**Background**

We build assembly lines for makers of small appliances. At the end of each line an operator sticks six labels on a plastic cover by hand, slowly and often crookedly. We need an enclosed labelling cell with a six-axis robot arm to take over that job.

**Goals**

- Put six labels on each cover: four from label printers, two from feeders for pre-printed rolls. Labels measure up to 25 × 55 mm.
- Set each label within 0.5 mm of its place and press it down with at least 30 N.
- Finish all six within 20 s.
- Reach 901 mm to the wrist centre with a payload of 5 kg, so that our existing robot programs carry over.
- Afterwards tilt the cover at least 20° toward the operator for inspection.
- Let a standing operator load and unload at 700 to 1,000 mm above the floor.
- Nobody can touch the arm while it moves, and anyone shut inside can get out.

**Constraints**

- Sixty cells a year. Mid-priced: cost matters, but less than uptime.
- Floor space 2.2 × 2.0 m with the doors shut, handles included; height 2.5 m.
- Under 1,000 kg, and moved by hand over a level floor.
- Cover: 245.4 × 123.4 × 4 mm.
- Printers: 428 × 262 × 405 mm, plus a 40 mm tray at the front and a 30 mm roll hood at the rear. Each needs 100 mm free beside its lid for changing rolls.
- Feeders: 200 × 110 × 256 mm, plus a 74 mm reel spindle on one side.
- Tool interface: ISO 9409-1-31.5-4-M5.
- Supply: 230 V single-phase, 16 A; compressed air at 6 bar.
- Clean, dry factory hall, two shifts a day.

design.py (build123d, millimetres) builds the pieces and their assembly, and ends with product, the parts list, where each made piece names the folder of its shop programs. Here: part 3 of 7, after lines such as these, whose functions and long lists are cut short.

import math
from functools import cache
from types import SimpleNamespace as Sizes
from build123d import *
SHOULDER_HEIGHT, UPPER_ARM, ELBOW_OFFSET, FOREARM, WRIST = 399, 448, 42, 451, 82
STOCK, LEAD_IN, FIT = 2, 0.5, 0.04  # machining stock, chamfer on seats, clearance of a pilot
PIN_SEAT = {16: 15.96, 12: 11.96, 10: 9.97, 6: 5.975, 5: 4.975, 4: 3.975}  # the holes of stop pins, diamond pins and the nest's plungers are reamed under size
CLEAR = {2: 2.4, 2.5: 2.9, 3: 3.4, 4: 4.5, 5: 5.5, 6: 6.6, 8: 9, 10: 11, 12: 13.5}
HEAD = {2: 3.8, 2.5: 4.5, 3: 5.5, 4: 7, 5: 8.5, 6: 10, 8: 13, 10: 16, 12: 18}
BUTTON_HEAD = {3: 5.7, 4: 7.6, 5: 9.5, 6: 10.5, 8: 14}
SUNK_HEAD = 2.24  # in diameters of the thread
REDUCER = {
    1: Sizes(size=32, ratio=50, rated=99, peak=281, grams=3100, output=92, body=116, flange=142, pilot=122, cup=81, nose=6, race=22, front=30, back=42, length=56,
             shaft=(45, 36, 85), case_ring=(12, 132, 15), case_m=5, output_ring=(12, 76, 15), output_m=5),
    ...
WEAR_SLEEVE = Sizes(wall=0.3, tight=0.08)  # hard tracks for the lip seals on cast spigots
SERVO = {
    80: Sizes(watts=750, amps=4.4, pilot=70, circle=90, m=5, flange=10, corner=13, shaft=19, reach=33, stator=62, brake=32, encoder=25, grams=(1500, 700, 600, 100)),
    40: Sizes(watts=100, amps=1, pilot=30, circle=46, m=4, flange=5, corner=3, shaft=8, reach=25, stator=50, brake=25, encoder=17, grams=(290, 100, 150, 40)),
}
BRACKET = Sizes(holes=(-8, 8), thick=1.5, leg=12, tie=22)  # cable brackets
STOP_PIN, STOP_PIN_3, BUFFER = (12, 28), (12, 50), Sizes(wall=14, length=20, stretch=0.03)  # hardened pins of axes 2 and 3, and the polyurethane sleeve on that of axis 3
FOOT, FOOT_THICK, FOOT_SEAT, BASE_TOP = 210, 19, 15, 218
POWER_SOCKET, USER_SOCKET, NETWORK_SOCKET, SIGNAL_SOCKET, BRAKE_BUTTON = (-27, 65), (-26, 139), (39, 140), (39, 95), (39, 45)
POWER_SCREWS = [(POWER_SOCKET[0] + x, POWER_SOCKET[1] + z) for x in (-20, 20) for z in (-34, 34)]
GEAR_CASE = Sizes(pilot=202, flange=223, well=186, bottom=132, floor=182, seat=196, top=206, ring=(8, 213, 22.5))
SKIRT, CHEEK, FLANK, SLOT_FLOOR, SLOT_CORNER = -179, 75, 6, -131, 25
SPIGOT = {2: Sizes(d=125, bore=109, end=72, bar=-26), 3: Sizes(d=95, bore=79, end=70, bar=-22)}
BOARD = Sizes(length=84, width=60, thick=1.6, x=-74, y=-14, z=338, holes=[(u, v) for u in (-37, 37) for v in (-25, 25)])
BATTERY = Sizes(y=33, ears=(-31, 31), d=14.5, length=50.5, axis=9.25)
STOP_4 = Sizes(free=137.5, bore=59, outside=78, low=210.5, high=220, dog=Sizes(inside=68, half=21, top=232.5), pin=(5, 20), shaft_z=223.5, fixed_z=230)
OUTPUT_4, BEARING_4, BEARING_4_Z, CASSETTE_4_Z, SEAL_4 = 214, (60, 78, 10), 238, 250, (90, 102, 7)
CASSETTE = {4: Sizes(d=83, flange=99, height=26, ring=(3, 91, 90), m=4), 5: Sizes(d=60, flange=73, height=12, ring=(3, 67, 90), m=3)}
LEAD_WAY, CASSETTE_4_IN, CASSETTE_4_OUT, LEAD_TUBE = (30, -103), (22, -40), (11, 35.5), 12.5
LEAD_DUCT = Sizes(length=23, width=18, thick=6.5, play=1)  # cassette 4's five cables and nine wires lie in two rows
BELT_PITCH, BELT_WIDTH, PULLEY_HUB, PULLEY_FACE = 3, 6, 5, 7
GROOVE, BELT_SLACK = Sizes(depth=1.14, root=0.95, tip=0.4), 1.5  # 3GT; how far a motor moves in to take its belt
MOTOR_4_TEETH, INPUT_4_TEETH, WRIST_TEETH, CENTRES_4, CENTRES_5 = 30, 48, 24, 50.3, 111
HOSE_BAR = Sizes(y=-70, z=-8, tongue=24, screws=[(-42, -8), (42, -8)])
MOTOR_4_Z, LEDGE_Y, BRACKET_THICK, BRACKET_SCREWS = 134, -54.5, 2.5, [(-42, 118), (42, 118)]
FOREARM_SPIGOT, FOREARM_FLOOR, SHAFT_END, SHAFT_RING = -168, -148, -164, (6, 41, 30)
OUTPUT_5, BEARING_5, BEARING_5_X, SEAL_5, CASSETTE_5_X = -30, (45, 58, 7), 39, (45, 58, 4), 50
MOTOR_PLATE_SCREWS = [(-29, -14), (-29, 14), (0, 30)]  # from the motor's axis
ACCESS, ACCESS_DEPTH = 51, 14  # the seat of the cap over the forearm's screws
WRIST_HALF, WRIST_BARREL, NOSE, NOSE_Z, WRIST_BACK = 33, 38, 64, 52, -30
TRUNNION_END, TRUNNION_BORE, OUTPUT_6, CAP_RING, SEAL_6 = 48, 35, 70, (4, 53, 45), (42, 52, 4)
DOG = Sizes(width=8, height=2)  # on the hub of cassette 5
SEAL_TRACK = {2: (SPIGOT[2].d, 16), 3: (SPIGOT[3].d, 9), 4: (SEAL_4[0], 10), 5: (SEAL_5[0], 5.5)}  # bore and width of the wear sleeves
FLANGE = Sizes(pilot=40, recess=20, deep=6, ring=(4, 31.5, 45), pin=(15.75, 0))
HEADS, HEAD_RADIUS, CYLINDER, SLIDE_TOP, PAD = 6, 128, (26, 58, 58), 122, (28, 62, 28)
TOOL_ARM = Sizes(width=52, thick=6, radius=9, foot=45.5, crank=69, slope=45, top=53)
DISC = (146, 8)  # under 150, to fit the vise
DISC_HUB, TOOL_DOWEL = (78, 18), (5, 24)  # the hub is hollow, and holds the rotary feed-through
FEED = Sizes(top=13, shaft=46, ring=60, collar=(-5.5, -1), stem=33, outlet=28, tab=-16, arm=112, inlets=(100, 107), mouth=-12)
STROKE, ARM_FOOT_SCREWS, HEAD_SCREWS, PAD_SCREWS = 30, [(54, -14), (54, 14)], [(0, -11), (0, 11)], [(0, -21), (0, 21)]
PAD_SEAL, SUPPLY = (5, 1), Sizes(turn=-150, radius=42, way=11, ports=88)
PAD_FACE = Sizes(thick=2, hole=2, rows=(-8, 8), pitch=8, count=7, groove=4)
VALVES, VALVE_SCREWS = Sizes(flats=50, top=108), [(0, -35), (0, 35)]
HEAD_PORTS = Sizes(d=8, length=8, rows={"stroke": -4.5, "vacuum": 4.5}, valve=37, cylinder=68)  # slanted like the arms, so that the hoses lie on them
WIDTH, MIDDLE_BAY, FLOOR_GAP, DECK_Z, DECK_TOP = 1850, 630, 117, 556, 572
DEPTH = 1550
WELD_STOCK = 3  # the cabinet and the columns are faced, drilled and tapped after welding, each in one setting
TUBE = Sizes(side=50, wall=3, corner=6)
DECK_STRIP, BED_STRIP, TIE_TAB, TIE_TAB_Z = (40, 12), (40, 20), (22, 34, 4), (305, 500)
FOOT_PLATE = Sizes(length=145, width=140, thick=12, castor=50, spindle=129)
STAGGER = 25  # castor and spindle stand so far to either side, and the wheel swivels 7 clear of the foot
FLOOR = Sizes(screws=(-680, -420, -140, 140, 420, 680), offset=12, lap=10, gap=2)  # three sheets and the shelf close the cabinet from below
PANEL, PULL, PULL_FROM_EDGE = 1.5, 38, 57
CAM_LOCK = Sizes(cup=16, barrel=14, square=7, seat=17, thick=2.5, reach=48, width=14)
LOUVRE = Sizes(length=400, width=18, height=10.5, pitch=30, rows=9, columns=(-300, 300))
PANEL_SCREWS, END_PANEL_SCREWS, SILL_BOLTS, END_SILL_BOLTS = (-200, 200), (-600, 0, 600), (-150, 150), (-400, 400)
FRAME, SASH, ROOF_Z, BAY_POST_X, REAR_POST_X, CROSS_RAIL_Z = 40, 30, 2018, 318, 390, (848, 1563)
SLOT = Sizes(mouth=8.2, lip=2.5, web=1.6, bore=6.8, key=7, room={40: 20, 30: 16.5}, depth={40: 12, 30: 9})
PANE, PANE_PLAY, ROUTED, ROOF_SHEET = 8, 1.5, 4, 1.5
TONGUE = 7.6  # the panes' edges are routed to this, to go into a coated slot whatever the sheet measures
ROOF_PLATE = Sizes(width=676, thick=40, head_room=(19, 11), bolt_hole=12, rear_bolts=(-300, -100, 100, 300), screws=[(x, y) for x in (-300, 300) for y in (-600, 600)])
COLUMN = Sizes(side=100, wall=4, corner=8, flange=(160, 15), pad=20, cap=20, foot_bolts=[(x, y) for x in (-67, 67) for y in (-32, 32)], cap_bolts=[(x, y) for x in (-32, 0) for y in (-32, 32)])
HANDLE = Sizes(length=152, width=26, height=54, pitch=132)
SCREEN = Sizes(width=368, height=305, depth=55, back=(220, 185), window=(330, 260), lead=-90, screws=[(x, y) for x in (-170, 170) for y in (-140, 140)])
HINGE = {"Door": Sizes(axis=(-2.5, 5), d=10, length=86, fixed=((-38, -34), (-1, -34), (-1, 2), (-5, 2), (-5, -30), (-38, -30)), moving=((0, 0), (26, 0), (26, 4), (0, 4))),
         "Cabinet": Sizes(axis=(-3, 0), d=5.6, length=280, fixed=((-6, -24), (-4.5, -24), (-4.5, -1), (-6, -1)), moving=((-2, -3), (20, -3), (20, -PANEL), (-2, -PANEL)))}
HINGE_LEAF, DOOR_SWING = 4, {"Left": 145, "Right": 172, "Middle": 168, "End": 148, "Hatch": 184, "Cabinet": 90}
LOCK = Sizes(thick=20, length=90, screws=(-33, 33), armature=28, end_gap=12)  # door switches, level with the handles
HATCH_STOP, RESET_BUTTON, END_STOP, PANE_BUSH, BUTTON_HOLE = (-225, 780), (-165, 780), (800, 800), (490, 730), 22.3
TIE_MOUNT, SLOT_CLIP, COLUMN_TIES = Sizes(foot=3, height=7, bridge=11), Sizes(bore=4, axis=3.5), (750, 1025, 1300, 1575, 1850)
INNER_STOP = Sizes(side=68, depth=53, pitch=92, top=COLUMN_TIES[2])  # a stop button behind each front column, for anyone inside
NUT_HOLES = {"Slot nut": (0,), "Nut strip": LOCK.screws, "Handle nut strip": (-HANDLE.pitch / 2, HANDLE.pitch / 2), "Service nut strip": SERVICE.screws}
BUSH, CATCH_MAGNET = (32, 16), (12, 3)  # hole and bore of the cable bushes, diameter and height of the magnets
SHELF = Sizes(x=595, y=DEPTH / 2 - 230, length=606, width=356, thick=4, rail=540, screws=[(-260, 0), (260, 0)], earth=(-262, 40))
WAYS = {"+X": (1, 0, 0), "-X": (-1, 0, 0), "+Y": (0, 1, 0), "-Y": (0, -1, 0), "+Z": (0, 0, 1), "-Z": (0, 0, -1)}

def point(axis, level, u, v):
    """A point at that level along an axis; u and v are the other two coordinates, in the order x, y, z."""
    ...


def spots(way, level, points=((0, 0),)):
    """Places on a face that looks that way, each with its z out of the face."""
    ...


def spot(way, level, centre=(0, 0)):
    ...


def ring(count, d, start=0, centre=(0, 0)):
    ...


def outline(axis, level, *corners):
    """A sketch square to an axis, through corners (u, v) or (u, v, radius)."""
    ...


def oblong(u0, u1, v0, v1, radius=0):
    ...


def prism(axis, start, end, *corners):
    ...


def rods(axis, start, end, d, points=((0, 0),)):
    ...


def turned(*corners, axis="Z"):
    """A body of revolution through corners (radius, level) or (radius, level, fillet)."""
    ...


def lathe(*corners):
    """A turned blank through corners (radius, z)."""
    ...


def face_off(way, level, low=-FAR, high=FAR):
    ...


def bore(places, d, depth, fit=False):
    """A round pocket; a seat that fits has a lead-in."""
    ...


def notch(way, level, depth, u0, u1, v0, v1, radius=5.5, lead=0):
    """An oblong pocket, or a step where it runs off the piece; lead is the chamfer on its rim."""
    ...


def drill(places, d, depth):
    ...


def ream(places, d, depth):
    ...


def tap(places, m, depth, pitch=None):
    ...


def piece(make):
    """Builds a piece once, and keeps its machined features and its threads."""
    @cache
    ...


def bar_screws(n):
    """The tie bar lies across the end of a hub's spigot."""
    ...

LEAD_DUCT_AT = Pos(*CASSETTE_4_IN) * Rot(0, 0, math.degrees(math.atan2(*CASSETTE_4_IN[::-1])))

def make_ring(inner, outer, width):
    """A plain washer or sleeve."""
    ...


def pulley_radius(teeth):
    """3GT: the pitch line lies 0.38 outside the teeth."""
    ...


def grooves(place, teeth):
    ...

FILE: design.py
@piece
def make_pulley(teeth, shaft):
    """The hub is also the belt's flange."""
    radius, top, hole = pulley_radius(teeth), PULLEY_HUB + PULLEY_FACE, shaft / 2 + 0.01
    with BuildPart() as pulley:
        lathe((hole + 0.3, 0), (radius + 2, 0), (radius + 2, PULLEY_HUB), (radius, PULLEY_HUB), (radius, top), (hole, top), (hole, 0.3))
        grooves(spot("+Z", top), teeth)
        tap(spots("+X", radius + 2, [(0, PULLEY_HUB / 2)]), 3, radius + 3.5 - hole)
    return pulley.part


@piece
def make_outer_flanged_pulley(teeth, shaft):
    """Its flange is on the side away from the hub, so that the pair guides both edges of the belt."""
    radius, top, hole = pulley_radius(teeth), PULLEY_HUB + PULLEY_FACE, shaft / 2 + 0.01
    hub = radius - 3.5
    with BuildPart() as pulley:
        lathe((hole + 0.3, 0), (hub, 0), (hub, PULLEY_HUB), (radius, PULLEY_HUB), (radius, top), (radius + 1.5, top), (radius + 1.5, top + 0.6), (hole, top + 0.6), (hole, 0.3))
        grooves(spot("-Z", PULLEY_HUB), teeth)
        tap(spots("+X", hub, [(0, PULLEY_HUB / 2)]), 3, hub + 1.5 - hole)
    return pulley.part


@piece
def make_belt(first, second, centres):
    """Round a pulley at the origin and one on +x."""
    def loop(thick):
        a, b = pulley_radius(first) + thick, pulley_radius(second) + thick
        u = (a - b) / centres
        v, z = math.sqrt(1 - u * u), PULLEY_HUB + 0.5
        p, q = [Vector(a * u, s * a * v, z) for s in (1, -1)], [Vector(centres + b * u, s * b * v, z) for s in (1, -1)]
        return Wire([Edge.make_three_point_arc(p[0], (-a, 0, z), p[1]), Edge.make_line(p[1], q[1]), Edge.make_three_point_arc(q[1], (centres + b, 0, z), q[0]), Edge.make_line(q[0], p[0])])

    with BuildPart() as belt:
        extrude(Face(loop(1.3), [loop(0)]), BELT_WIDTH, dir=(0, 0, 1))
    return belt.part


def angle_strip(width, thick, start, leg, height):
    """Sheet that lies on z = 0 and is bent up, its outer face at y = leg."""
    return prism("X", -width / 2, width / 2, (start, 0), (leg, 0, 2 * thick), (leg, height), (leg - thick, height), (leg - thick, thick, thick), (start, thick))


def motor_seat(way, level, centre):
    """For a 40 frame motor: pilot 30, four M4 on a circle of 46."""
    s = SERVO[40]
    add(spot(way, level, centre) * rods("Z", -BRACKET_THICK, 0, s.pilot + 0.2)[0], mode=Mode.SUBTRACT)
    tap(spots(way, level, ring(4, s.circle, 45, centre)), s.m, BRACKET_THICK + 2)


MOTOR_4_FOOT = LEDGE_Y - BELT_SLACK
MOTOR_4_HEIGHT, MOTOR_4_LEG = MOTOR_4_FOOT + ELBOW_OFFSET + CENTRES_4, MOTOR_4_Z + BRACKET_THICK - BRACKET_SCREWS[0][1]


@piece
def make_motor_bracket():
    """On the bare ledges it takes the belt slack; shims under its feet then tension it."""
    with BuildPart() as bracket:
        add([prism("Z", 0, BRACKET_THICK, *oblong(-48, 48, -7, 7, 2)), angle_strip(44, BRACKET_THICK, 0, MOTOR_4_LEG, MOTOR_4_HEIGHT + 22.5)])
        add(rods("Z", 0, BRACKET_THICK, CLEAR[4], [(x, 0) for x, _ in BRACKET_SCREWS]), mode=Mode.SUBTRACT)
        motor_seat("+Y", MOTOR_4_LEG, (0, MOTOR_4_HEIGHT))
    return bracket.part


@piece
def make_shim():
    with BuildPart() as shim:
        add(prism("Z", 0, BELT_SLACK, *centred(11, 12, 1)))
        add(prism("Z", 0, BELT_SLACK, *oblong(-CLEAR[4] / 2, CLEAR[4] / 2, -10, CLEAR[4] / 2, 2)), mode=Mode.SUBTRACT)
    return shim.part


@piece
def make_motor_plate():
    """It slides on its three screws to tension the belt."""
    with BuildPart() as plate:
        with BuildSketch():
            add(outline("Z", 0, *oblong(-36, 22, -23, 37, 5)))
            with Locations(*MOTOR_PLATE_SCREWS):
                SlotCenterToCenter(2 * BELT_SLACK, CLEAR[4], rotation=90, mode=Mode.SUBTRACT)
        extrude(amount=BRACKET_THICK)
        motor_seat("+Z", BRACKET_THICK, (0, 0))
    return plate.part


@piece
def make_cable_bracket():
    b = BRACKET
    with BuildPart() as bracket:
        add([prism("Z", 0, b.thick, *oblong(-13, 13, -5, 5, 2)), angle_strip(10, b.thick, 0, b.leg, b.tie + 4)])
        add(prism("Y", b.leg - b.thick, b.leg, *oblong(0, 17, b.tie - 4, b.tie + 4, 1)))  # the tongue for the tie
        add(rods("Z", 0, b.thick, CLEAR[3], [(x, 0) for x in b.holes]), mode=Mode.SUBTRACT)
    return bracket.part


@piece
def make_tie_bar(n):
    """The harness is tied along it, at its waist."""
    s = SPIGOT[n]
    with BuildPart() as bar:
        add(prism("Z", 0, BRACKET.thick, *oblong(-s.d, s.d, s.bar - 4.5, s.bar + 4.5)))
        add(rods("Z", 0, BRACKET.thick, s.d - 1), mode=Mode.INTERSECT)
        add(rods("Z", 0, BRACKET.thick, CLEAR[3], bar_screws(n)), mode=Mode.SUBTRACT)
        add(rods("Z", 0, BRACKET.thick, 6, [(0, s.bar - 6), (0, s.bar + 6)]), mode=Mode.SUBTRACT)
    return bar.part


@piece
def make_hose_bar():
    with BuildPart() as bar:
        add([prism("Z", 0, BRACKET.thick, *oblong(-48, 48, -5, 5, 2)), prism("Z", 0, BRACKET.thick, *oblong(HOSE_BAR.tongue - 4, HOSE_BAR.tongue + 4, 0, 30, 1))])
        add(rods("Z", 0, BRACKET.thick, CLEAR[4], [(x, 0) for x, _ in HOSE_BAR.screws]), mode=Mode.SUBTRACT)
    return bar.part


@piece
def make_hose_sleeve():
    """It keeps the hoses off the reducer's input shaft; its collar is caught between that reducer and the drive shaft."""
    with BuildPart() as sleeve:
        lathe((8.5, -69), (10, -69), (10, 0.2), (14.8, 0.2), (14.8, 2), (13.04, 2), (13.04, 14), (12.7, 15), (10.5, 15), (8.5, 11))
    return sleeve.part

@piece
def make_drive_shaft():
    r, length, seat, journal = REDUCER[4], FOREARM + SHAFT_END - OUTPUT_4, BEARING_4_Z - OUTPUT_4, BEARING_4[0] / 2
    pilot, track, step = journal - 0.5 - FIT / 2, STOP_4.bore / 2, STOP_4.high + 0.1 - OUTPUT_4
    with BuildPart() as shaft:
        lathe((13, 2), (15, 2), (15, 0), (r.output / 2, 0), (r.output / 2, -2), (r.output / 2 + LEAD_IN, -2.5), (track - LEAD_IN, -2.5), (track, -2), (track, step),
              (journal + 2, step), (journal + 2, seat), (journal + 0.005, seat),
              (journal + 0.005, seat + BEARING_4[2]), (pilot, seat + BEARING_4[2] + 1), (pilot, length - LEAD_IN), (pilot - LEAD_IN, length), (14, length), (13, length - 1))
        bore(spots("+Z", length, ring(*r.output_ring)), 8, length - 9)
        drill(spots("-Z", 0, ring(*r.output_ring)), CLEAR[r.output_m], 10)
        tap(spots("+Z", length, ring(*SHAFT_RING)), 5, 12)
        ream(spots("+Y", journal + 2, [(0, STOP_4.shaft_z - OUTPUT_4)]), PIN_SEAT[STOP_4.pin[0]], journal + 3 + STOP_4.pin[1] - STOP_4.outside / 2)
    return shaft.part


# ---------------------------------------------------------------- small bought parts
@piece
def make_screw(kind, m, length):
    with BuildPart() as screw:
        if kind == "Set screw":
            add(turned((0, -length), (0.38 * m, -length), (m / 2, 0.12 * m - length), (m / 2, 0), (0, 0)))
            top, socket = 0, 0.5 * m
        elif kind == "Sunk screw":
            add(turned((0, -length), (m / 2 - 0.3, -length), (m / 2, 0.3 - length), (m / 2, (1 - SUNK_HEAD) * m / 2), (SUNK_HEAD * m / 2, 0), (0, 0)))
            top, socket = 0, 0.62 * m
        else:
            top, socket = (m, 0.8 * m) if kind == "Screw" else (0.55 * m, 0.62 * m)
            head = [(HEAD[m] / 2, 0), (HEAD[m] / 2, 0.9 * m), (0.45 * HEAD[m], m)] if kind == "Screw" else [(BUTTON_HEAD[m] / 2, 0), (0.46 * BUTTON_HEAD[m], 0.22 * m), (0.4 * m, top)]
            add(turned((0, -length), (m / 2 - 0.3, -length), (m / 2, 0.3 - length), (m / 2, 0), *head, (0, top)))
        add(prism("Z", top - 0.45 * m, top, *ring(6, socket / math.cos(math.pi / 6))), mode=Mode.SUBTRACT)
    return screw.part


@piece
def make_race(inner, outer, width, outside):
    part = (inner + 0.32 * (outer - inner)) / 2
    near, far, edge = (part + 0.03, outer / 2, outer / 2 - 0.3) if outside else (part, inner / 2, inner / 2 + 0.3)
    raceway = [(near, 0.7 * width), (near - 0.04 * (outer - inner), width / 2), (near, 0.3 * width)]
    with BuildPart() as race:
        add(turned((near, 0), (edge, 0), (far, 0.3), (far, width - 0.3), (edge, width), (near, width), *raceway))
    return race.part


@piece
def make_lip_seal(shaft, seat, width):
    a, b = shaft / 2, seat / 2
    k = min((b - a) / 5, 1)  # the small seals have the same section, scaled down
    with BuildPart() as seal:
        add(turned((a + 0.8 * k, 0), (b, 0), (b, width), (b - 1.5 * k, width), (b - 1.5 * k, 1.5 * k), (a + 2 * k, 1.5 * k), (a + 1.5 * k, width - 0.5 * k), (a, width - k), (a, width - 1.5 * k)))
    return seal.part


def make_wear_sleeve(n):
    d, width = SEAL_TRACK[n]
    return make_ring(d - WEAR_SLEEVE.tight, d + 2 * WEAR_SLEEVE.wall, width)


def make_sleeved_seal(shaft, seat, width):
    """A seal of the spigot's own size, as it sits on a thin wear sleeve."""
    return make_lip_seal(shaft + 2 * WEAR_SLEEVE.wall, seat, width)


@piece
def make_face_seal():
    seat, lip = (GEAR_CASE.flange + 1) / 2, SHOULDER_HEIGHT + SKIRT - BASE_TOP
    with BuildPart() as seal:
        add(turned((seat - 5, -6), (seat, -6), (seat, 0), (seat - 3.5, 0), (seat - 6.5, lip), (seat - 8, lip), (seat - 5, -1)))
    return seal.part


@piece
def make_o_ring(inner, cord):
    with BuildPart() as seal:
        Torus((inner + cord) / 2, cord / 2)
    return seal.part


@piece
def make_buffer(d, height, edge, m, stud):
    with BuildPart() as buffer:
        add(turned((0, -stud), (m / 2, -stud), (m / 2, 0), (d / 2, 0), (d / 2, height, edge), (0, height)))
    return buffer.part


@piece
def make_buffer_sleeve(pin):
    with BuildPart() as sleeve:
        add(turned(*oblong(pin / 2 * (1 - BUFFER.stretch), pin / 2 + BUFFER.wall, 0, BUFFER.length)))
    return sleeve.part


@piece
def make_dowel(d, length):
    with BuildPart() as pin:
        add(rods("Z", 0, length, d))
        chamfer(pin.edges().filter_by(GeomType.CIRCLE), d / 10)
    return pin.part


@piece
def make_diamond_pin(d, length):
    """The second pin of a pair in blind holes. Its head is relieved along x, toward the first pin, so that it only stops the turning."""
    with BuildPart() as pin:
        r, head, lead = d / 2, (d - FIT) / 2, d / 10
        add(turned((0, 0), (r - lead, 0), (r, lead), (r, length / 2), (head, length / 2), (head, length - lead), (head - lead, length), (0, length)))
        add([prism("Z", length / 2, length, (0.35 * s * d, 0), (s * d / 25, 0.7 * d), (s * d, 0.7 * d), (s * d, -0.7 * d), (s * d / 25, -0.7 * d)) for s in SIDES], mode=Mode.SUBTRACT)
    return pin.part


def pin_places(frame, way, face, points, size):
    """Two pins stand half in a face, each with its x toward the other."""
    first, second = (point(way, face - size[1] / 2, *p) for p in points)
    return [frame * Plane(a, b - a, WAYS[way]).location for a, b in ((first, second), (second, first))]


@piece
def make_access_plug():
    with BuildPart() as plug:
        add(turned((0, 0), (ACCESS / 2, 0), (ACCESS / 2, LEAD_IN - 4), (ACCESS / 2 - LEAD_IN, -4), (ACCESS / 2 - 2, -4), (ACCESS / 2 - 2, -1.5), (0, -1.5)))
    return plug.part


@piece
def make_cassette(n):
    """The case of a coiled flexible printed cable."""
    c = CASSETTE[n]
    hub = 32.1 if n == 4 else TRUNNION_BORE / 2 + 0.1
    with BuildPart() as case:
        add(turned((hub, 0), (c.flange / 2, 0), (c.flange / 2, 3), (c.d / 2, 3), (c.d / 2, c.height), (hub, c.height), (hub, c.height - 1.5), (c.d / 2 - 1.5, c.height - 1.5), (c.d / 2 - 1.5, 1.5), (hub, 1.5)))
        drill(spots("+Z", 3, ring(*c.ring)), CLEAR[c.m], 3)
        if n == 4:
            add(LEAD_DUCT_AT * prism("Z", -LEAD_DUCT.length, 0, *centred(LEAD_DUCT.thick, LEAD_DUCT.width, 3)))
        else:
            add(prism("Z", 3, c.height, *oblong(-13, 13, -c.flange / 2, 3.5 - c.d / 2)))  # its sockets for power and signals
    return case.part


@piece
def make_cassette_hub(n):
    """The turning hub with the coil on it."""
    c = CASSETTE[n]
    with BuildPart() as hub:
        if n == 4:
            add([turned(*oblong(BEARING_4[0] / 2 - 0.45, 32, 0, c.height + 3)), turned(*oblong(31, 39, c.height + 0.5, c.height + 3)), turned(*oblong(31, 38, 1.7, c.height - 1.7))])
            add(rods("Z", c.height + 3, FOREARM + FOREARM_FLOOR + 1 - CASSETTE_4_Z, LEAD_TUBE - 0.2, [CASSETTE_4_OUT]))  # the leads' tube is the driving dog
        else:
            add(rods("Z", -6, c.height, TRUNNION_BORE - FIT) + rods("Z", 1.7, c.height - 1.7, c.d - 8))
            add(prism("Z", TRUNNION_END - DOG.height - CASSETTE_5_X, -1, *oblong(-DOG.width / 2, DOG.width / 2, 10, 21)))
    return hub.part


@piece
def make_power_socket():
    """Rectangular bulkhead connector, 24 poles and earth, with two locking levers."""
    with BuildPart() as socket:
        add([prism("Z", 0, 4, *oblong(-35, 35, -40, 40, 5)), prism("Z", 4, 24, *oblong(-23, 23, -30, 30, 4)), prism("Z", -14, 0, *oblong(-22.5, 22.5, -27.5, 27.5, 3))])
        add([prism("Z", 9, 28, *oblong(x - 4, x + 4, -24, 24, 2)) for x in (-26, 26)])
        add(prism("Z", 12, 24, *oblong(-18, 18, -26, 26, 2)), mode=Mode.SUBTRACT)
        add(rods("Z", 12, 21, 1.6, [(x, y) for x in (-12, -4, 4, 12) for y in range(-20, 21, 8)]))
        drill(spots("+Z", 4, [(x - POWER_SOCKET[0], z - POWER_SOCKET[1]) for x, z in POWER_SCREWS]), CLEAR[3], 4)
    return socket.part


@piece
def make_round_socket(thread, collar, barrel, sides):
    with BuildPart() as socket:
        add(prism("Z", 0, 4, *ring(sides, collar)) if sides else rods("Z", 0, 4, collar))
        add(turned((0, -12), (thread / 2, -12), (thread / 2, 0), (barrel / 2, 0), (barrel / 2, 16), (0.38 * barrel, 16), (0.38 * barrel, 7), (0, 7)))
        add(rods("Z", 7, 13, 1, [(0, 0), *ring(6, 0.45 * barrel)]))
    return socket.part


@piece
def make_user_socket():
    """M23 receptacle, 12 poles, in an M32 panel adapter; the plug's nut runs 12 mm onto its M23 x 1 barrel."""
    with BuildPart() as socket:
        add([make_round_socket(23, 54, 23, 12), *rods("Z", -12, 0, 32)])
        add(turned(*oblong(16, 18, 3, 4)), mode=Mode.SUBTRACT)  # the seam between the receptacle's flange and the adapter
    return socket.part


@piece
def make_button():
    with BuildPart() as button:
        add(turned((0, -22), (9, -22), (9, -12), (11, -12), (11, 0), (14, 0), (14, 9, 1), (11, 9), (11, 4), (10, 4), (10, 8, 2), (0, 8)))
    return button.part


@piece
def make_nut(thread, flats, height):
    with BuildPart() as nut:
        add(prism("Z", 0, height, *ring(6, flats / math.cos(math.pi / 6), 30)))
        add(rods("Z", 0, height, thread), mode=Mode.SUBTRACT)
    return nut.part


@piece
def make_air_union():
    """Push-in bulkhead union for 4 mm hose."""
    with BuildPart() as union:
        add([prism("Z", 0, 5, *ring(6, 12.7)), *rods("Z", 5, 11, 9.5), *rods("Z", -12, 0, 8)])
        add(rods("Z", -12, 11, 2.5), mode=Mode.SUBTRACT)
    return union.part


@piece
def make_board():
    with BuildPart() as board:
        add(prism("Z", 0, BOARD.thick, *oblong(-BOARD.length / 2, BOARD.length / 2, -BOARD.width / 2, BOARD.width / 2)))
        add(rods("Z", 0, BOARD.thick, 3.2, BOARD.holes), mode=Mode.SUBTRACT)
    return board.part


@piece
def make_battery():
    """IEC size 14505 (AA)."""
    with BuildPart() as battery:
        add(rods("Y", -BATTERY.length / 2, BATTERY.length / 2, BATTERY.d, [(0, BATTERY.axis)]))
    return battery.part


@piece
def make_battery_clip():
    """The cell snaps in between two jaws, and end walls keep it off the screws."""
    b, end = BATTERY, BATTERY.length / 2 + 0.5
    mouth = b.d / 2 - 0.6
    with BuildPart() as clip:
        add(rods("Y", -8, 8, b.d + 3, [(0, b.axis)]))
        add(prism("Y", -8, 8, (-mouth, b.axis), (mouth, b.axis), (mouth, b.axis + 3.2), (mouth + 3, b.axis + 9), (-mouth - 3, b.axis + 9), (-mouth, b.axis + 3.2)), mode=Mode.SUBTRACT)
        add([prism("Z", 0, 2, *oblong(-5, 5, -35, 35, 4)), *(prism("Y", s * end, s * (end + 1.5), *oblong(-5, 5, 0, b.axis)) for s in (-1, 1))])
        add(make_battery(), mode=Mode.SUBTRACT)
        drill(spots("+Z", 2, [(0, v) for v in b.ears]), CLEAR[3], 2)
    return clip.part


HEAD_TURNS = [Rot(0, 0, 360 * k / HEADS) for k in range(HEADS)]
SUPPLY_AT = Rot(0, 0, SUPPLY.turn) * Pos(SUPPLY.radius, 0, 0)
ARM_KNEE = TOOL_ARM.crank + (TOOL_ARM.top - TOOL_ARM.thick - DISC[1]) / math.tan(math.radians(TOOL_ARM.slope))
ARM_END = HEAD_RADIUS + CYLINDER[0] / 2 + 1


def slanted_port(x, z, way):
    """The mouths of a head's two push-in fittings on an upright face, which look down and that way along x."""
    return {line: Pos(x, y, z) * Rot(0, way * (90 + TOOL_ARM.slope), 0) * Pos(0, 0, HEAD_PORTS.length) for line, y in HEAD_PORTS.rows.items()}


VALVE_PORTS, CYLINDER_PORTS = slanted_port(VALVES.flats / 2, HEAD_PORTS.valve, 1), slanted_port(-CYLINDER[0] / 2, HEAD_PORTS.cylinder, -1)


def fittings(ports):
    return [place * rods("Z", -HEAD_PORTS.length - 4.5, 0, HEAD_PORTS.d)[0] for place in ports.values()]


@piece
def make_feed_shaft():
    """ISO 9409-1-31.5-4-M5 on both faces; air and leads leave by the side of its stem."""
    f, pilot, r = FEED, (FLANGE.recess - 0.03) / 2, FEED.shaft / 2
    with BuildPart() as shaft:
        add(turned((0, -4), (pilot - LEAD_IN, -4), (pilot, LEAD_IN - 4), (pilot, 0), (r, 0), (r, 3), (r - 2, 3), (r - 2, f.top - 3), (r, f.top - 3), (r, f.top),
                   (pilot, f.top), (pilot, DISC_HUB[1]), (pilot - 1, DISC_HUB[1] + 1), (pilot - 1, f.stem), (0, f.stem)))
        add(rods("Z", 0, f.top, CLEAR[5], ring(*FLANGE.ring)) + rods("Z", 0, f.top, 5.2, [FLANGE.pin]), mode=Mode.SUBTRACT)
    return shaft.part


@piece
def make_feed_ring():
    """Seals and brushes are inside it, and two spring tabs keep it from turning with the shaft."""
    f, (low, high), r, tab = FEED, FEED.collar, FEED.shaft / 2 + 0.05, NOSE / 2
    with BuildPart() as case:
        add(turned((r, low), (tab, low), (tab, high), (f.ring / 2, high), (f.ring / 2, f.top - 1), (r, f.top - 1), (r, f.top - 3.1), (r - 2, f.top - 3.1), (r - 2, 3.1), (r, 3.1)))
        add([prism("X", -4, 4, *((s * y, z) for y, z in ((tab - 2, high), (tab + 1, high), (tab + 1, f.tab - 4), (tab, f.tab - 4), (tab, low), (tab - 2, low)))) for s in (-1, 1)])
        add(rods("Y", -tab - 2, tab + 2, CLEAR[3], [(0, f.tab)]), mode=Mode.SUBTRACT)
        add(prism("Y", -5, 5, (tab - 2, high), (f.arm, high, 3), (f.arm, f.mouth), (f.inlets[0] - 4, f.mouth), (f.inlets[0] - 8, low - 2), (tab + 3, low - 2), (tab + 1, low), (tab - 2, low)))
    return case.part


@piece
def make_tool_disc():
    (d, thick), (hub, top), seat, room = DISC, DISC_HUB, FLANGE.recess / 2, FEED.ring / 2 + 1
    feet = [turn * place for turn in HEAD_TURNS for place in spots("-Z", 0, ARM_FOOT_SCREWS)]
    with BuildPart() as disc:
        lathe((room + LEAD_IN, 0), (d / 2 - LEAD_IN, 0), (d / 2, LEAD_IN), (d / 2, thick - LEAD_IN), (d / 2 - LEAD_IN, thick), (hub / 2, thick), (hub / 2, top - LEAD_IN), (hub / 2 - LEAD_IN, top),
              (seat, top), (seat, FEED.top + LEAD_IN), (seat + LEAD_IN, FEED.top), (room, FEED.top), (room, LEAD_IN))
        bore(feet, 8, 4)
        drill([place * Pos(0, 0, -4) for place in feet], CLEAR[4], thick - 3)
        drill(spots("+Z", top, ring(*FLANGE.ring)), CLEAR[5], top - FEED.top + 1)
        ream(spots("+Z", top, [FLANGE.pin]), 5, top - FEED.top + 1)
        tap(spots("+Z", top, VALVE_SCREWS), 4, 8)
    return disc.part


@piece
def make_grommet(d, length, bore):
    with BuildPart() as grommet:
        add(turned((bore / 2, -1.5), (d / 2 + 2, -1.5), (d / 2 + 2, 0), (d / 2, 0), (d / 2, length), (bore / 2, length)))
    return grommet.part


@piece
def make_tool_arm():
    """A strip of sheet, cranked by two bends."""
    a, t, r, low, knee, end = TOOL_ARM, TOOL_ARM.thick, TOOL_ARM.radius, DISC[1], ARM_KNEE, ARM_END
    mitre = t * math.tan(math.radians(a.slope / 2))
    with BuildPart() as arm:
        add(prism("Y", -a.width / 2, a.width / 2, (a.foot, low), (a.crank, low, r + t), (knee, a.top - t, r), (end, a.top - t),
                  (end, a.top), (knee - mitre, a.top, r + t), (a.crank - mitre, low + t, r), (a.foot, low + t)))
        tap(spots("-Z", low, ARM_FOOT_SCREWS), 4, t + 2)
        drill(spots("+Z", a.top, [(HEAD_RADIUS, y) for _, y in HEAD_SCREWS]), CLEAR[4], t + 1)
    return arm.part


@piece
def make_cylinder():
    (thick, wide, length), low = CYLINDER, TOOL_ARM.top
    with BuildPart() as body:
        add(prism("Z", low, low + length, *oblong(-thick / 2, thick / 2, -wide / 2, wide / 2, 2)))
        add([prism("Z", low, low + length, *oblong(thick / 2 - 3.5, thick, y - 2, y + 2)) for y in (-7, 7)], mode=Mode.SUBTRACT)  # grooves for switches
        add(rods("Z", low + 2, low + length, 8.06, PAD_SCREWS) + rods("Z", low + 10, low + length, 6.06) + rods("Z", low + 10, low + 16 + STROKE, 12.06), mode=Mode.SUBTRACT)
        add(fittings(CYLINDER_PORTS))
        add(rods("X", thick / 2 - 3, thick / 2, 6, [(y, low + z) for y in (-15, 0, 15) for z in (14, length - 14)]), mode=Mode.SUBTRACT)  # port plugs and side fixings
        tap(spots("-Z", low, HEAD_SCREWS), 4, 8)
    return body.part


@piece
def make_slide():
    """Plate, guide rods, piston and the hollow rod that carries the vacuum."""
    low = TOOL_ARM.top
    with BuildPart() as slide:
        add(prism("Z", SLIDE_TOP - 8, SLIDE_TOP, *oblong(-11, 11, -28, 28, 2)))
        add(rods("Z", low + 4, SLIDE_TOP, 8, PAD_SCREWS) + rods("Z", low + 10, SLIDE_TOP, 6) + rods("Z", low + 10, low + 16, 12))
        add(rods("Z", low + 10, SLIDE_TOP, 3), mode=Mode.SUBTRACT)
        tap(spots("+Z", SLIDE_TOP, PAD_SCREWS), 4, 8)
    return slide.part


@piece
def make_pad():
    """Carrier, posts and face plate in one; the middle post leads the vacuum to the grooves under the soft face."""
    f, (thick, wide, _) = PAD_FACE, PAD
    high, half, end = PAD[2] - f.thick, f.groove / 2, (f.count - 1) * f.pitch / 2 + f.groove / 2
    with BuildPart() as pad:
        add(prism("Z", 0, high, *oblong(-thick / 2, thick / 2, -wide / 2, wide / 2)))
        for corners in ((*f.rows, -half, half), *((x - half, x + half, -end, end) for x in f.rows)):
            notch("+Z", high, 1.5, *corners, 1.75)
        drill(spots("+Z", high), 3, high + 0.5)
        bore(spots("-Z", 0), PAD_SEAL[0] + 2 * PAD_SEAL[1], 0.75 * PAD_SEAL[1])
        bore(spots("+Z", high, PAD_SCREWS), 8, high - 6)
        drill(spots("+Z", 6, PAD_SCREWS), CLEAR[4], 6.5)
        for way, x in (("+X", thick / 2), ("-X", -thick / 2)):
            for y0, y1 in ((-45, -26.5), (-15.5, -3.5), (3.5, 15.5), (26.5, 45)):
                notch(way, x, thick / 2 + 0.5, y0, y1, 12, 22, 3.5)
    return pad.part


@piece
def make_pad_face():
    """Flat silicone, bonded on: it holds the label by fine holes, and presses all of it down."""
    f = PAD_FACE
    with BuildPart() as face:
        with BuildSketch():
            RectangleRounded(*PAD[:2], 1)
            with GridLocations(f.rows[1] - f.rows[0], f.pitch, len(f.rows), f.count):
                Circle(f.hole / 2, mode=Mode.SUBTRACT)
        extrude(amount=f.thick)
    return face.part


@piece
def make_valve_block():
    """For each head a stroke valve, and an ejector with valves for suction and blow-off, on a bus node."""
    v, low = VALVES, DISC_HUB[1]
    with BuildPart() as block:
        add([prism("Z", low, v.top, *((x, y, 3) for x, y in ring(6, v.flats / math.cos(math.pi / 6), 30))), prism("Z", low, low + 4, *oblong(-5, 5, -39, 39, 4))])
        add([turn * fitting for turn in HEAD_TURNS for fitting in fittings(VALVE_PORTS)])
        add(SUPPLY_AT * prism("Z", SUPPLY.ports, v.top, *oblong(-25, 7, -13, 13, 3)))  # air inlet and M8 socket
        add(rods("Z", low, FEED.stem + 1, FLANGE.recess + 0.4) + rods("Z", low, low + 6, HEAD[5] + 1, ring(*FLANGE.ring)), mode=Mode.SUBTRACT)
        add(SUPPLY_AT * prism("Z", low, FEED.stem, *oblong(-SUPPLY.radius, 0, -SUPPLY.way / 2, SUPPLY.way / 2)), mode=Mode.SUBTRACT)
        drill(spots("+Z", low + 4, VALVE_SCREWS), CLEAR[4], 4)
    return block.part


# ---------------------------------------------------------------- cabinet
SIDES = (-1, 1)
POST_X, POST_Y, INNER_X, MIDDLE_X = (WIDTH - TUBE.side) / 2, (DEPTH - TUBE.side) / 2, (MIDDLE_BAY + TUBE.side) / 2, (MIDDLE_BAY - TUBE.side) / 2
LOW_RAIL_Z, SIDE_RAIL_Z, MIDDLE_RAIL_Z = FLOOR_GAP + TUBE.side / 2, DECK_Z - DECK_STRIP[1] - TUBE.side / 2, DECK_Z - BED_STRIP[1] - TUBE.side / 2
SIDE_BAY_X, SIDE_SPAN, MIDDLE_SPAN, END_SPAN = (POST_X + INNER_X) / 2, POST_X - INNER_X - TUBE.side, 2 * MIDDLE_X - TUBE.side, 2 * POST_Y - TUBE.side
HALF_TURNS = (Rot(0, 0, 0), Rot(0, 0, 180))


def both(*places):
    """These places, and those that lie opposite about the cell's middle."""
    return [turn * place for turn in HALF_TURNS for place in places]


def uprights(low, high, points, **more):
    return Sizes(length=high - low, places=spots("+Z", (low + high) / 2, points), **more)


# Sawn lengths lie along their own z, about their middle.
TUBES = {
    "Side post": uprights(FLOOR_GAP, DECK_Z, [(s * x, t * POST_Y) for s in SIDES for x in (POST_X, INNER_X) for t in SIDES], taps=()),
    "Middle post": uprights(FLOOR_GAP, DECK_Z - BED_STRIP[1], [(s * MIDDLE_X, t * POST_Y) for s in SIDES for t in SIDES], taps=()),
    "Side tube": Sizes(length=SIDE_SPAN, taps=PANEL_SCREWS, places=both(*(spot("+X", s * SIDE_BAY_X, (-POST_Y, z)) for s in SIDES for z in (LOW_RAIL_Z, SIDE_RAIL_Z)))),
    "Middle tube": Sizes(length=MIDDLE_SPAN, taps=PANEL_SCREWS, places=both(*spots("+X", 0, [(-POST_Y, LOW_RAIL_Z), (-POST_Y, MIDDLE_RAIL_Z)]))),
    "End tube": Sizes(length=END_SPAN, taps=END_PANEL_SCREWS, places=both(spot("+Y", 0, (POST_X, LOW_RAIL_Z)), spot("-Y", 0, (POST_X, SIDE_RAIL_Z)))),
    "Cross tube": Sizes(length=END_SPAN, taps=(), places=both(spot("+Y", 0, (MIDDLE_X, LOW_RAIL_Z)), spot("-Y", 0, (MIDDLE_X, MIDDLE_RAIL_Z)))),
}
FLOOR_ROWS = {"End tube": (-FLOOR.offset,), "Cross tube": (-FLOOR.offset, FLOOR.offset)}  # in the upper tubes these holes look down, and vent the welds
FLOOR_Z, FLOOR_END, SIDE_ROWS = FLOOR_GAP + TUBE.side, END_SPAN / 2 - FLOOR.gap, (MIDDLE_X + FLOOR.offset, POST_X - FLOOR.offset)
FLOORS = {"Middle floor": Sizes(rows=[s * (MIDDLE_X - FLOOR.offset) for s in SIDES], end=FLOOR_END, way="-X"), "Left floor": Sizes(rows=[-x for x in SIDE_ROWS], end=FLOOR_END, way="-X"),
          "Right floor": Sizes(rows=SIDE_ROWS, end=SHELF.y - SHELF.width / 2 - FLOOR.gap, way="+X")}
FOOT_AT = both(*(Pos(x, s * (DEPTH - FOOT_PLATE.width) / 2, FLOOR_GAP - FOOT_PLATE.thick) for x in (-WIDTH / 2, -MIDDLE_BAY / 2) for s in SIDES))
FOOT_SIDES = SIDES * (len(FOOT_AT) // 2)  # the way outward; every other plate is turned over
FOOT_PLATE_AT = [place * Pos(0, 0, FOOT_PLATE.thick * (s < 0)) * Rot(90 - 90 * s, 0, 0) for place, s in zip(FOOT_AT, FOOT_SIDES)]
CASTOR_AT = [place * Pos(FOOT_PLATE.castor, s * STAGGER, 0) for place, s in zip(FOOT_AT, FOOT_SIDES)]
SPINDLE_AT = [place * Pos(FOOT_PLATE.spindle, -s * STAGGER, 0) for place, s in zip(FOOT_AT, FOOT_SIDES)]
COLUMN_Y = (DEPTH - COLUMN.side) / 2 - TUBE.side
COLUMN_AT = both(*(Pos(BAY_POST_X, s * COLUMN_Y, 0) for s in SIDES))
INSIDE_Y, SIDE_PANEL_Z = TUBE.side - DEPTH / 2, (LOW_RAIL_Z + SIDE_RAIL_Z) / 2
PANELS = {"Rear panel": Sizes(span=SIDE_SPAN, top=SIDE_RAIL_Z, screws=PANEL_SCREWS, places=spots("+Y", INSIDE_Y, [(s * SIDE_BAY_X, SIDE_PANEL_Z) for s in SIDES])),
          "Middle panel": Sizes(span=MIDDLE_SPAN, top=MIDDLE_RAIL_Z, screws=PANEL_SCREWS, places=both(spot("+Y", INSIDE_Y, (0, (LOW_RAIL_Z + MIDDLE_RAIL_Z) / 2)))),
          "End panel": Sizes(span=END_SPAN, top=SIDE_RAIL_Z, screws=END_PANEL_SCREWS, places=both(spot("+X", WIDTH / 2, (0, SIDE_PANEL_Z))))}
CABINET_DOOR_AT = [Plane((s * (WIDTH / 2 - TUBE.side - 6), DEPTH / 2 - TUBE.corner, SIDE_PANEL_Z), (-s, 0, 0), (0, 1, 0)).location for s in SIDES]
TIE_TAB_AT = spots("+Y", DEPTH / 2, [(s * MIDDLE_BAY / 2, z) for s in SIDES for z in TIE_TAB_Z])


def placed(table, make, name):
    return [place * make(name) for place in table[name].places]


def centred(width, height, radius=0):
    return oblong(-width / 2, width / 2, -height / 2, height / 2, radius)


@piece
def make_tube(name):
    t, half, inside = TUBE, TUBES[name].length / 2, TUBE.side - 2 * TUBE.wall
    with BuildPart() as tube:
        add(prism("Z", -half, half, *centred(t.side, t.side, t.corner)))
        add(prism("Z", -half, half, *centred(inside, inside, t.corner - t.wall)), mode=Mode.SUBTRACT)
        if TUBES[name].taps:
            tap(spots("+X", t.side / 2, [(0, z) for z in TUBES[name].taps]), 4, t.wall + 2)
        if name in FLOOR_ROWS:
            tap(spots("-Y", -t.side / 2, [(x, z) for x in FLOOR_ROWS[name] for z in FLOOR.screws]), 4, t.wall + 2)
    return tube.part


def floor_screws(name):
    return [(x, y) for x in FLOORS[name].rows for y in FLOOR.screws if y < FLOORS[name].end]


@piece
def make_floor(name):
    f = FLOORS[name]
    with BuildPart() as sheet:
        add(prism("Z", 0, PANEL, *oblong(min(f.rows) - FLOOR.lap, max(f.rows) + FLOOR.lap, -FLOOR_END, f.end, 3)))
        add(rods("Z", 0, PANEL, CLEAR[5], floor_screws(name)), mode=Mode.SUBTRACT)
    return sheet.part


def weld_plate(length, width, thick):
    """A piece of a weldment, sawn from the next thicker bar; it lies under z = 0, and what stands above is milled off after welding."""
    return prism("Z", -thick, 5 * math.ceil((thick + WELD_STOCK) / 5) - thick, *centred(length, width))


@piece
def make_strip(section, length, bolts):
    width, thick = section
    with BuildPart() as strip:
        add(weld_plate(length, width, thick))
        face_off("+Z", 0)
        tap(spots("+Z", 0, [(x, 0) for x in bolts]), 8, thick + 3)
    return strip.part


@piece
def make_tie_tab():
    with BuildPart() as tab:
        add(prism("Z", 0, TIE_TAB[2], *centred(*TIE_TAB[:2], 2)))
    return tab.part


@piece
def make_foot_plate():
    f = FOOT_PLATE
    with BuildPart() as plate:
        add(prism("Z", 0, f.thick, *oblong(0, f.length, -f.width / 2, f.width / 2, 6)))
        tap(spots("+Z", f.thick, [(f.castor, STAGGER)]), 12, f.thick + 4)
        tap(spots("+Z", f.thick, [(f.spindle, -STAGGER)]), 16, f.thick + 4)
    return plate.part


def panel_holes(p):
    return [(x, s * (p.top - LOW_RAIL_Z) / 2) for x in p.screws for s in SIDES]


@piece
def make_panel(name):
    p = PANELS[name]
    with BuildPart() as panel:
        add(prism("Z", 0, PANEL, *centred(p.span, p.top - LOW_RAIL_Z + 24)))
        add(rods("Z", 0, PANEL, CLEAR[5], panel_holes(p)), mode=Mode.SUBTRACT)
    return panel.part


def louvre_centres():
    return [(x, (k - (LOUVRE.rows - 1) / 2) * LOUVRE.pitch) for x in LOUVRE.columns for k in range(LOUVRE.rows)]


@piece
def make_end_panel():
    half, edge, high = LOUVRE.length / 2, LOUVRE.width / 2, LOUVRE.height
    hood = prism("X", -half, half, (-edge, 0), (edge, 0), (-edge, high)) & prism("Y", -edge, edge, (-half, 0), (half, 0), (half - high, high), (high - half, high))
    with BuildPart() as panel:
        add([make_panel("End panel"), *(Pos(x, y, PANEL) * hood for x, y in louvre_centres())])
        add([Pos(x, y, 0) * hood for x, y in louvre_centres()], mode=Mode.SUBTRACT)
    return panel.part


CABINET_DOOR, DOOR_FLANGE = (SIDE_SPAN - 8, SIDE_RAIL_Z - LOW_RAIL_Z - TUBE.side - 4), 15
PULL_AT = Pos(CABINET_DOOR[0] - PULL_FROM_EDGE, 0, 0)
CATCH_AT = [place * Pos(CABINET_DOOR[0] + 2 - TIE_TAB[0] / 2, 0, -PANEL - CATCH_MAGNET[1]) for place in CABINET_DOOR_AT]


@piece
def make_cabinet_door():
    """Its top and bottom edges are bent inward, to stiffen it."""
    width, half = CABINET_DOOR[0], CABINET_DOOR[1] / 2
    edge = [(half, 0, 2 * PANEL), (half, -DOOR_FLANGE), (half - PANEL, -DOOR_FLANGE), (half - PANEL, -PANEL, PANEL)]
    with BuildPart() as door:
        add(prism("X", 0, width, *edge, *[(-y, *rest) for y, *rest in reversed(edge)]))
        add(PULL_AT * prism("Z", -PANEL, 0, *centred(PULL - 4, PULL - 4, 2)), mode=Mode.SUBTRACT)
    return door.part


@piece
def make_pull():
    cup = (PULL - 4.2) / 2
    with BuildPart() as pull:
        add([prism("Z", 0, 2, *centred(PULL, PULL, 2)), prism("Z", -CAM_LOCK.cup, 0, *centred(2 * cup, 2 * cup, 2))])
        add(prism("Y", -6, 6, (-cup - 0.6, -PANEL), (cup + 0.6, -PANEL), (cup, -6), (-cup, -6)))
        add([prism("Z", -10, 2, *centred(2 * cup - 3, 2 * cup - 3, 1)), *rods("Z", -CAM_LOCK.cup, 0, CAM_LOCK.barrel + 0.1)], mode=Mode.SUBTRACT)
    return pull.part


@piece
def make_lock_barrel():
    """Only its key opens the door to the mains gear."""
    c, r = CAM_LOCK, CAM_LOCK.barrel / 2
    with BuildPart() as barrel:
        add(turned((0, -c.seat), (r + 1.5, -c.seat), (r + 1.5, -c.cup - 0.2), (r, -c.cup - 0.2), (r, -10), (r + 1.5, -10), (r + 1.5, -8), (0, -8)))
        add(prism("Z", -c.seat - c.thick + 0.2, -c.seat, *centred(c.square, c.square, 1)))
        add(prism("Z", -11, -8, *centred(2, 8)), mode=Mode.SUBTRACT)
        tap(spots("-Z", -c.seat - c.thick), 4, 6)
    return barrel.part


@piece
def make_lock_cam():
    """Cranked, to lie behind the catch tab."""
    c, grip = CAM_LOCK, -PANEL - CATCH_MAGNET[1] - TIE_TAB[2] - 0.3
    upper = [(-c.width / 2, -c.seat), (26, -c.seat), (33, grip), (c.reach, grip)]
    with BuildPart() as cam:
        add(prism("Y", -c.width / 2, c.width / 2, *upper, *((x + (0 < x < c.reach), z - c.thick) for x, z in upper[::-1])))
        add(prism("Z", -c.seat - c.thick, -c.seat, *centred(c.square + 0.1, c.square + 0.1, 1)), mode=Mode.SUBTRACT)
    return cam.part


@piece
def make_hinge(kind, moving):
    """The moving leaf has the middle knuckle."""
    h = HINGE[kind]
    half, middle = h.length / 2, h.length / 4
    with BuildPart() as leaf:
        add(prism("Y", -half, half, *(h.moving if moving else h.fixed)))
        if moving:
            add(rods("Y", -half, -middle, h.d + 0.6, [h.axis]) + rods("Y", middle, half, h.d + 0.6, [h.axis]), mode=Mode.SUBTRACT)
            add(rods("Y", -middle, middle, h.d, [h.axis]))
            add(rods("Y", -half, half, 0.4 * h.d + 0.2, [h.axis]), mode=Mode.SUBTRACT)
        else:
            add(rods("Y", -half, half, h.d, [h.axis]))
            add(rods("Y", -middle - 0.1, middle + 0.1, h.d + 0.6, [h.axis]), mode=Mode.SUBTRACT)
            add(rods("Y", -half, half, 0.4 * h.d, [h.axis]))
        if kind == "Door":
            with Locations(*((0, y) for y in NUT_HOLES["Nut strip"])):
                add(rods("Z", 0, HINGE_LEAF, CLEAR[6], [(SASH / 2, 0)]) if moving else prism("Z", -SASH - HINGE_LEAF, -SASH, *oblong(-31.3, -17.7, -3.3, 3.3, 3.2)), mode=Mode.SUBTRACT)
    return leaf.part


@piece
def make_castor_fork():
    with BuildPart() as fork:
        add(turned((0, FOOT_PLATE.thick - 1), (6, FOOT_PLATE.thick - 1), (6, 0), (26, 0), (26, -6), (29, -8), (29, -25), (0, -25)))
        add([prism("X", s * 22, s * 28, (-14, -20), (14, -20), (36, -56, 8), (24, -76, 8), (4, -66)) for s in SIDES] + rods("X", -32, 32, 12, [(20, -64)]))
    return fork.part


@piece
def make_castor_wheel():
    with BuildPart() as wheel:
        add(Pos(0, 20, -64) * turned((6.03, -21), (37.5, -21, 14), (37.5, 21, 14), (6.03, 21), axis="X"))
    return wheel.part


@piece
def make_levelling_foot():
    with BuildPart() as foot:
        add(turned((0, 0), (30, 0), (30, 3), (29, 3), (29, 23), (21, 25), (21, 30), (8, 30), (8, FLOOR_GAP + 15), (0, FLOOR_GAP + 15)))
    return foot.part


# ---------------------------------------------------------------- guard
GUARD_X, GUARD_Y, SILL_Z, HEAD_Z, GUARD_Z = (WIDTH - FRAME) / 2, (DEPTH - FRAME) / 2, DECK_TOP + FRAME / 2, ROOF_Z - FRAME / 2, (DECK_TOP + ROOF_Z) / 2
DOOR_FACE, DOOR_HEIGHT = DEPTH / 2 + HINGE_LEAF + SASH, HEAD_Z - SILL_Z - FRAME - 6


def door(kind, stile, post, gap, across, out, width, height, z, hinges, handle_z, jamb):
    """Its place has x from the hinged edge across the door, and z outward; post is where its hinges are screwed on, moved out to the door's face,
    and jamb is how far from that the post stands that carries its switch."""
    place = Plane(Vector(*post, z) + Vector(WAYS[across]) * (FRAME / 2 + gap), WAYS[across], WAYS[out])
    up, face = round(place.y_dir.Z), jamb - FRAME - gap
    handle, slot = (handle_z - z) * up, FRAME / 2 - SASH if kind == "End" else -SASH - HINGE_LEAF - FRAME / 2
    return Sizes(kind=kind, stile=stile, place=place.location, gap=gap, width=width, height=height, hinges=(-hinges, hinges), handle=handle, up=up,
                 lock=place.location * spot("-Z", -SASH, (width - SASH / 2, handle)), switch=place.location * spot("-X", face, (handle, slot)) * Rot(0, 0, -90),
                 overlap=width - SASH / 2 - face + LOCK.thick)


DOOR_Z, HATCH_Z, END_DOOR = GUARD_Z + 2, sum(CROSS_RAIL_Z) / 2, (2 * GUARD_Y - FRAME - 8 - LOCK.end_gap, DOOR_HEIGHT - 10)

# The hatch's door stays locked while the arm has power, as there is no room to stop the arm for a hand that reaches in
DOORS = {"left door": door("Left", "Door stile", (-BAY_POST_X, DOOR_FACE), 1, "-X", "+Y", 583, DOOR_HEIGHT, DOOR_Z, 480, 1297, GUARD_X - BAY_POST_X),
         "right door": door("Right", "Door stile", (BAY_POST_X, DOOR_FACE), 1, "+X", "+Y", 544, DOOR_HEIGHT, DOOR_Z, 480, 1297, GUARD_X - BAY_POST_X),
         "middle door": door("Middle", "Middle door stile", (BAY_POST_X, DOOR_FACE), 1, "-X", "+Y", 594, ROOF_Z - DECK_TOP - 10, GUARD_Z, 600, 1292, 2 * BAY_POST_X),
         "hatch door": door("Hatch", "Hatch door stile", (REAR_POST_X, -DOOR_FACE), 1, "-X", "-Y", 738, CROSS_RAIL_Z[1] - CROSS_RAIL_Z[0] + SASH, HATCH_Z, 250, HATCH_Z, 2 * REAR_POST_X),
         "left end door": door("End", "End door stile", (10 - WIDTH / 2, GUARD_Y), 8, "-Y", "-X", *END_DOOR, DOOR_Z, 480, 1314, 2 * GUARD_Y),
         "right end door": door("End", "End door stile", (WIDTH / 2 - 10, GUARD_Y), 8, "-Y", "+X", *END_DOOR, DOOR_Z, 480, 1284, 2 * GUARD_Y)}
LEFT_DOOR, *OTHER_DOORS = DOORS.values()


def rails(length, places, side=FRAME, ends=("+Z", "-Z"), holes=()):
    """Its ends are tapped for the screws whose heads sit in the next profile's slot; holes are (side, levels, diameter), for their key or for bolts."""
    return Sizes(length=length, places=places, side=side, ends=ends, holes=holes)


KEY_LEVELS = (SILL_Z - GUARD_Z, HEAD_Z - GUARD_Z)
REAR_KEYS = ("+Y", (-REAR_POST_X, REAR_POST_X), SLOT.key)
PROFILES = {
    "Corner post": rails(ROOF_Z - DECK_TOP, spots("+Z", GUARD_Z, [(s * GUARD_X, t * GUARD_Y) for s in SIDES for t in SIDES]), ends=["+Z"], holes=[(way, KEY_LEVELS, SLOT.key) for way in ("+X", "+Y")]),
    "Bay post": rails(ROOF_Z - DECK_TOP, spots("+Z", GUARD_Z, [(s * BAY_POST_X, GUARD_Y) for s in SIDES]), ends=[], holes=[("+X", KEY_LEVELS, SLOT.key), ("+Y", KEY_LEVELS[1:], CLEAR[8])]),
    "Bay rail": rails(GUARD_X - BAY_POST_X - FRAME, [spot("+X", s * (GUARD_X + BAY_POST_X) / 2, (GUARD_Y, z)) for z in (SILL_Z, HEAD_Z) for s in SIDES]),
    "Middle rail": rails(2 * BAY_POST_X - FRAME, [spot("+X", 0, (GUARD_Y, SILL_Z)), spot("+X", 0, (GUARD_Y, HEAD_Z)) * Rot(0, 0, 90)], ends=[], holes=[("+Y", SILL_BOLTS, CLEAR[8])]),
    "End sill": rails(2 * GUARD_Y - FRAME, both(spot("+Y", 0, (GUARD_X, SILL_Z))), holes=[("+Y", END_SILL_BOLTS, CLEAR[8])]),
    "End rail": rails(2 * GUARD_Y - FRAME, both(spot("+Y", 0, (GUARD_X, HEAD_Z)))),
    "Rear sill": rails(2 * GUARD_X - FRAME, [spot("+X", 0, (-GUARD_Y, SILL_Z))], holes=[REAR_KEYS]),
    "Rear rail": rails(2 * GUARD_X - FRAME, [spot("+X", 0, (-GUARD_Y, HEAD_Z))], holes=[REAR_KEYS, ("+X", ROOF_PLATE.rear_bolts, CLEAR[8])]),
    "Rear post": rails(HEAD_Z - SILL_Z - FRAME, spots("+Z", GUARD_Z, [(s * REAR_POST_X, -GUARD_Y) for s in SIDES]), holes=[("+X", [z - GUARD_Z for z in CROSS_RAIL_Z], SLOT.key)]),
    "Cross rail": rails(2 * REAR_POST_X - FRAME, spots("+X", 0, [(-GUARD_Y, z) for z in CROSS_RAIL_Z])),
}


def rear_pane(left, right, low, high, holes):
    """Between the middles of four profiles; holes are (x, z, diameter) in the cell. Its fellow on the left is turned over."""
    x, z = (left + right) / 2, (low + high) / 2
    places = [spot("+Y", -GUARD_Y, (-x, z)) * Rot(0, 180, 0)] * bool(x) + [spot("+Y", -GUARD_Y, (x, z))]
    return Sizes(width=right - left - FRAME, height=high - low - FRAME, side=FRAME, places=places, holes=[(u - x, z - v, d) for u, v, d in holes])


SCREEN_Z = (CROSS_RAIL_Z[1] + HEAD_Z) / 2
PANES = {"Rear pane": rear_pane(REAR_POST_X, GUARD_X, SILL_Z, HEAD_Z, [(*END_STOP, BUTTON_HOLE), (*PANE_BUSH, BUSH[0])]),
         "Low pane": rear_pane(-REAR_POST_X, REAR_POST_X, SILL_Z, CROSS_RAIL_Z[0], [(*p, BUTTON_HOLE) for p in (HATCH_STOP, RESET_BUTTON)]),
         "Screen pane": rear_pane(-REAR_POST_X, REAR_POST_X, CROSS_RAIL_Z[1], HEAD_Z, [(x, SCREEN_Z + y, CLEAR[6]) for x, y in SCREEN.screws])}
for d in DOORS.values():
    inner = (d.height - SASH) / 2
    stiles = PROFILES.setdefault(d.stile, rails(d.height, [], SASH, [], [("+X", (-inner, inner), SLOT.key)]))
    bars = PROFILES.setdefault(f"{d.kind} door rail", rails(d.width - 2 * SASH, [], SASH))
    pane = PANES.setdefault(f"{d.kind} door pane", Sizes(width=d.width - 2 * SASH, height=d.height - 2 * SASH, side=SASH, places=[], holes=[]))
    d.first_stile, d.first_rail, d.pane = len(stiles.places) + 1, len(bars.places) + 1, len(pane.places) + 1
    stiles.places += [d.place * spot("+Y", 0, (x, -SASH / 2)) for x in (SASH / 2, d.width - SASH / 2)]
    bars.places += [d.place * spot("+X", d.width / 2, (s * inner, -SASH / 2)) for s in SIDES]
    pane.places.append(d.place * Pos(d.width / 2, 0, -SASH / 2) * Rot(0, 0, 90 - 90 * d.up))


def quarters(corners):
    return [[(x * c - y * s, x * s + y * c) for x, y in corners] for c, s in ((1, 0), (0, 1), (-1, 0), (0, -1))]


def profile_section(side):
    """The outline of a slotted profile, and the hollows in its corners."""
    a, mouth, room = side / 2, SLOT.mouth / 2, SLOT.room[side] / 2
    core = a - SLOT.depth[side]
    half = [(a - 1.5, a), (mouth, a), (mouth, a - SLOT.lip), (room, a - SLOT.lip), (room, room + SLOT.web), (core - SLOT.web, core)]
    near, far = room + 1.8, a - 1.8
    return sum(quarters(half + [(-x, y) for x, y in half[::-1]]), []), quarters([(near, near), (far, near), (far, far - 0.6), (far - 0.6, far), (near, far)])


@piece
def make_profile(name):
    p = PROFILES[name]
    (outer, hollows), half = profile_section(p.side), p.length / 2
    with BuildPart() as profile:
        add(prism("Z", -half, half, *outer))
        add([prism("Z", -half, half, *hollow) for hollow in hollows] + rods("Z", -half, half, SLOT.bore), mode=Mode.SUBTRACT)
        for way in p.ends:
            tap(spots(way, half * sum(WAYS[way])), 8, 22)
        for way, levels, d in p.holes:
            drill(spots(way, p.side / 2, [(0, z) for z in levels]), d, p.side)
    return profile.part


@piece
def make_pane(name):
    """It stands on the floor of the lower slot, with play for the warmth; its corners are cut away for the screws."""
    p = PANES[name]
    depth = SLOT.depth[p.side]
    with BuildPart() as pane:
        with BuildSketch() as sketch:
            Rectangle(p.width + 2 * depth - PANE_PLAY, p.height - 2 * ROUTED)
            with Locations((0, -PANE_PLAY / 2 * round(p.places[0].y_axis.direction.Z))):
                Rectangle(p.width - 2 * ROUTED, p.height + 2 * depth - PANE_PLAY)
            fillet([v for v in sketch.vertices() if abs(v.X) < p.width / 2 and abs(v.Y) < p.height / 2], ROUTED)
            if name == "Screen pane":
                RectangleRounded(*SCREEN.window, ROUTED, mode=Mode.SUBTRACT)
            for x, y, d in p.holes:
                with Locations((x, y)):
                    Circle(d / 2, mode=Mode.SUBTRACT)
        extrude(amount=PANE / 2, both=True)
        with BuildSketch(Plane.XY.offset(PANE / 2)):
            Rectangle(p.width + 2 * p.side, p.height + 2 * p.side)
            Rectangle(p.width - 2 * ROUTED - 1, p.height - 2 * ROUTED - 1, mode=Mode.SUBTRACT)
        extrude(amount=TONGUE - PANE, mode=Mode.SUBTRACT)
    return pane.part


@piece
def make_slot_nut(kind):
    """For the 8 mm slot; the profile's face is at z = 0."""
    holes = NUT_HOLES[kind]
    length = holes[-1] - holes[0] + 16
    with BuildPart() as nut:
        add([prism("Z", -7, -SLOT.lip, *centred(12.4, length)), prism("Z", -SLOT.lip, -0.5, *centred(7.8, length))])
        tap(spots("+Z", -0.5, [(0, y) for y in holes]), 6, 6.5)
    return nut.part


@piece
def make_handle():
    h = HANDLE
    feet, outer, inner = [(0, s * h.pitch / 2) for s in SIDES], h.length / 2, h.pitch - h.length / 2
    with BuildPart() as handle:
        add(prism("X", -h.width / 2, h.width / 2, (-outer, 0), (-outer, h.height, 18), (outer, h.height, 18), (outer, 0), (inner, 0), (inner, h.height - 16, 8), (-inner, h.height - 16, 8), (-inner, 0)))
        fillet([e for e in handle.edges() if abs(e.center().X) > h.width / 2 - 0.1 and e.center().Z > 1], 4)
        bore(spots("+Z", h.height, feet), 11.5, h.height - HINGE_LEAF)
        drill(spots("+Z", HINGE_LEAF, feet), CLEAR[6], HINGE_LEAF)
    return handle.part


def plan_view(place, points):
    return [tuple((place * Pos(*p)).position)[:2] for p in points]


CAP_BOLTS, COLUMN_BOLTS = ([p for place in COLUMN_AT for p in plan_view(place, bolts)] for bolts in (COLUMN.cap_bolts, COLUMN.foot_bolts))
UNDER_ROOF = HEAD_Z - ROOF_PLATE.thick / 2
COLUMN_FOOT, COLUMN_TOP = DECK_TOP + COLUMN.flange[1], UNDER_ROOF - COLUMN.cap
COLUMN_TUBE_AT = [place * Rot(0, 0, turn) for place, turn in zip(COLUMN_AT, (0, -90, 90, 0))]  # the tapped side looks outward at the rear, and into the cell at the front


@piece
def make_column():
    c, length, inside = COLUMN, COLUMN_TOP - COLUMN_FOOT, COLUMN.side - 2 * COLUMN.wall
    with BuildPart() as column:
        add(prism("Z", 0, length, *centred(c.side, c.side, c.corner)))
        add(prism("Z", 0, length, *centred(inside, inside, c.corner - c.wall)), mode=Mode.SUBTRACT)
        tap(spots("+X", c.side / 2, [(0, z - COLUMN_FOOT) for z in (*COLUMN_TIES, INNER_STOP.top - INNER_STOP.pitch)]), 4, c.wall + 2)
    return column.part


@piece
def make_column_flange():
    length, thick = COLUMN.flange
    with BuildPart() as flange:
        add(weld_plate(length, COLUMN.side, thick))
        face_off("+Z", 0)
        drill(spots("+Z", 0, COLUMN.foot_bolts), CLEAR[10], thick + 1)
    return flange.part


@piece
def make_column_cap():
    with BuildPart() as cap:
        add(weld_plate(COLUMN.side, COLUMN.side, COLUMN.cap))
        face_off("+Z", 0)
        tap(spots("+Z", 0, COLUMN.cap_bolts), 10, COLUMN.cap + 3)
    return cap.part


@piece
def make_column_pad():
    """Welded onto a cross tube and against a post; the column's bolts clamp the deck onto it."""
    with BuildPart() as pad:
        add(weld_plate(COLUMN.flange[0], COLUMN.side, COLUMN.pad))
        face_off("+Z", 0)
        tap(spots("+Z", 0, COLUMN.foot_bolts), 10, COLUMN.pad + 3)
    return pad.part
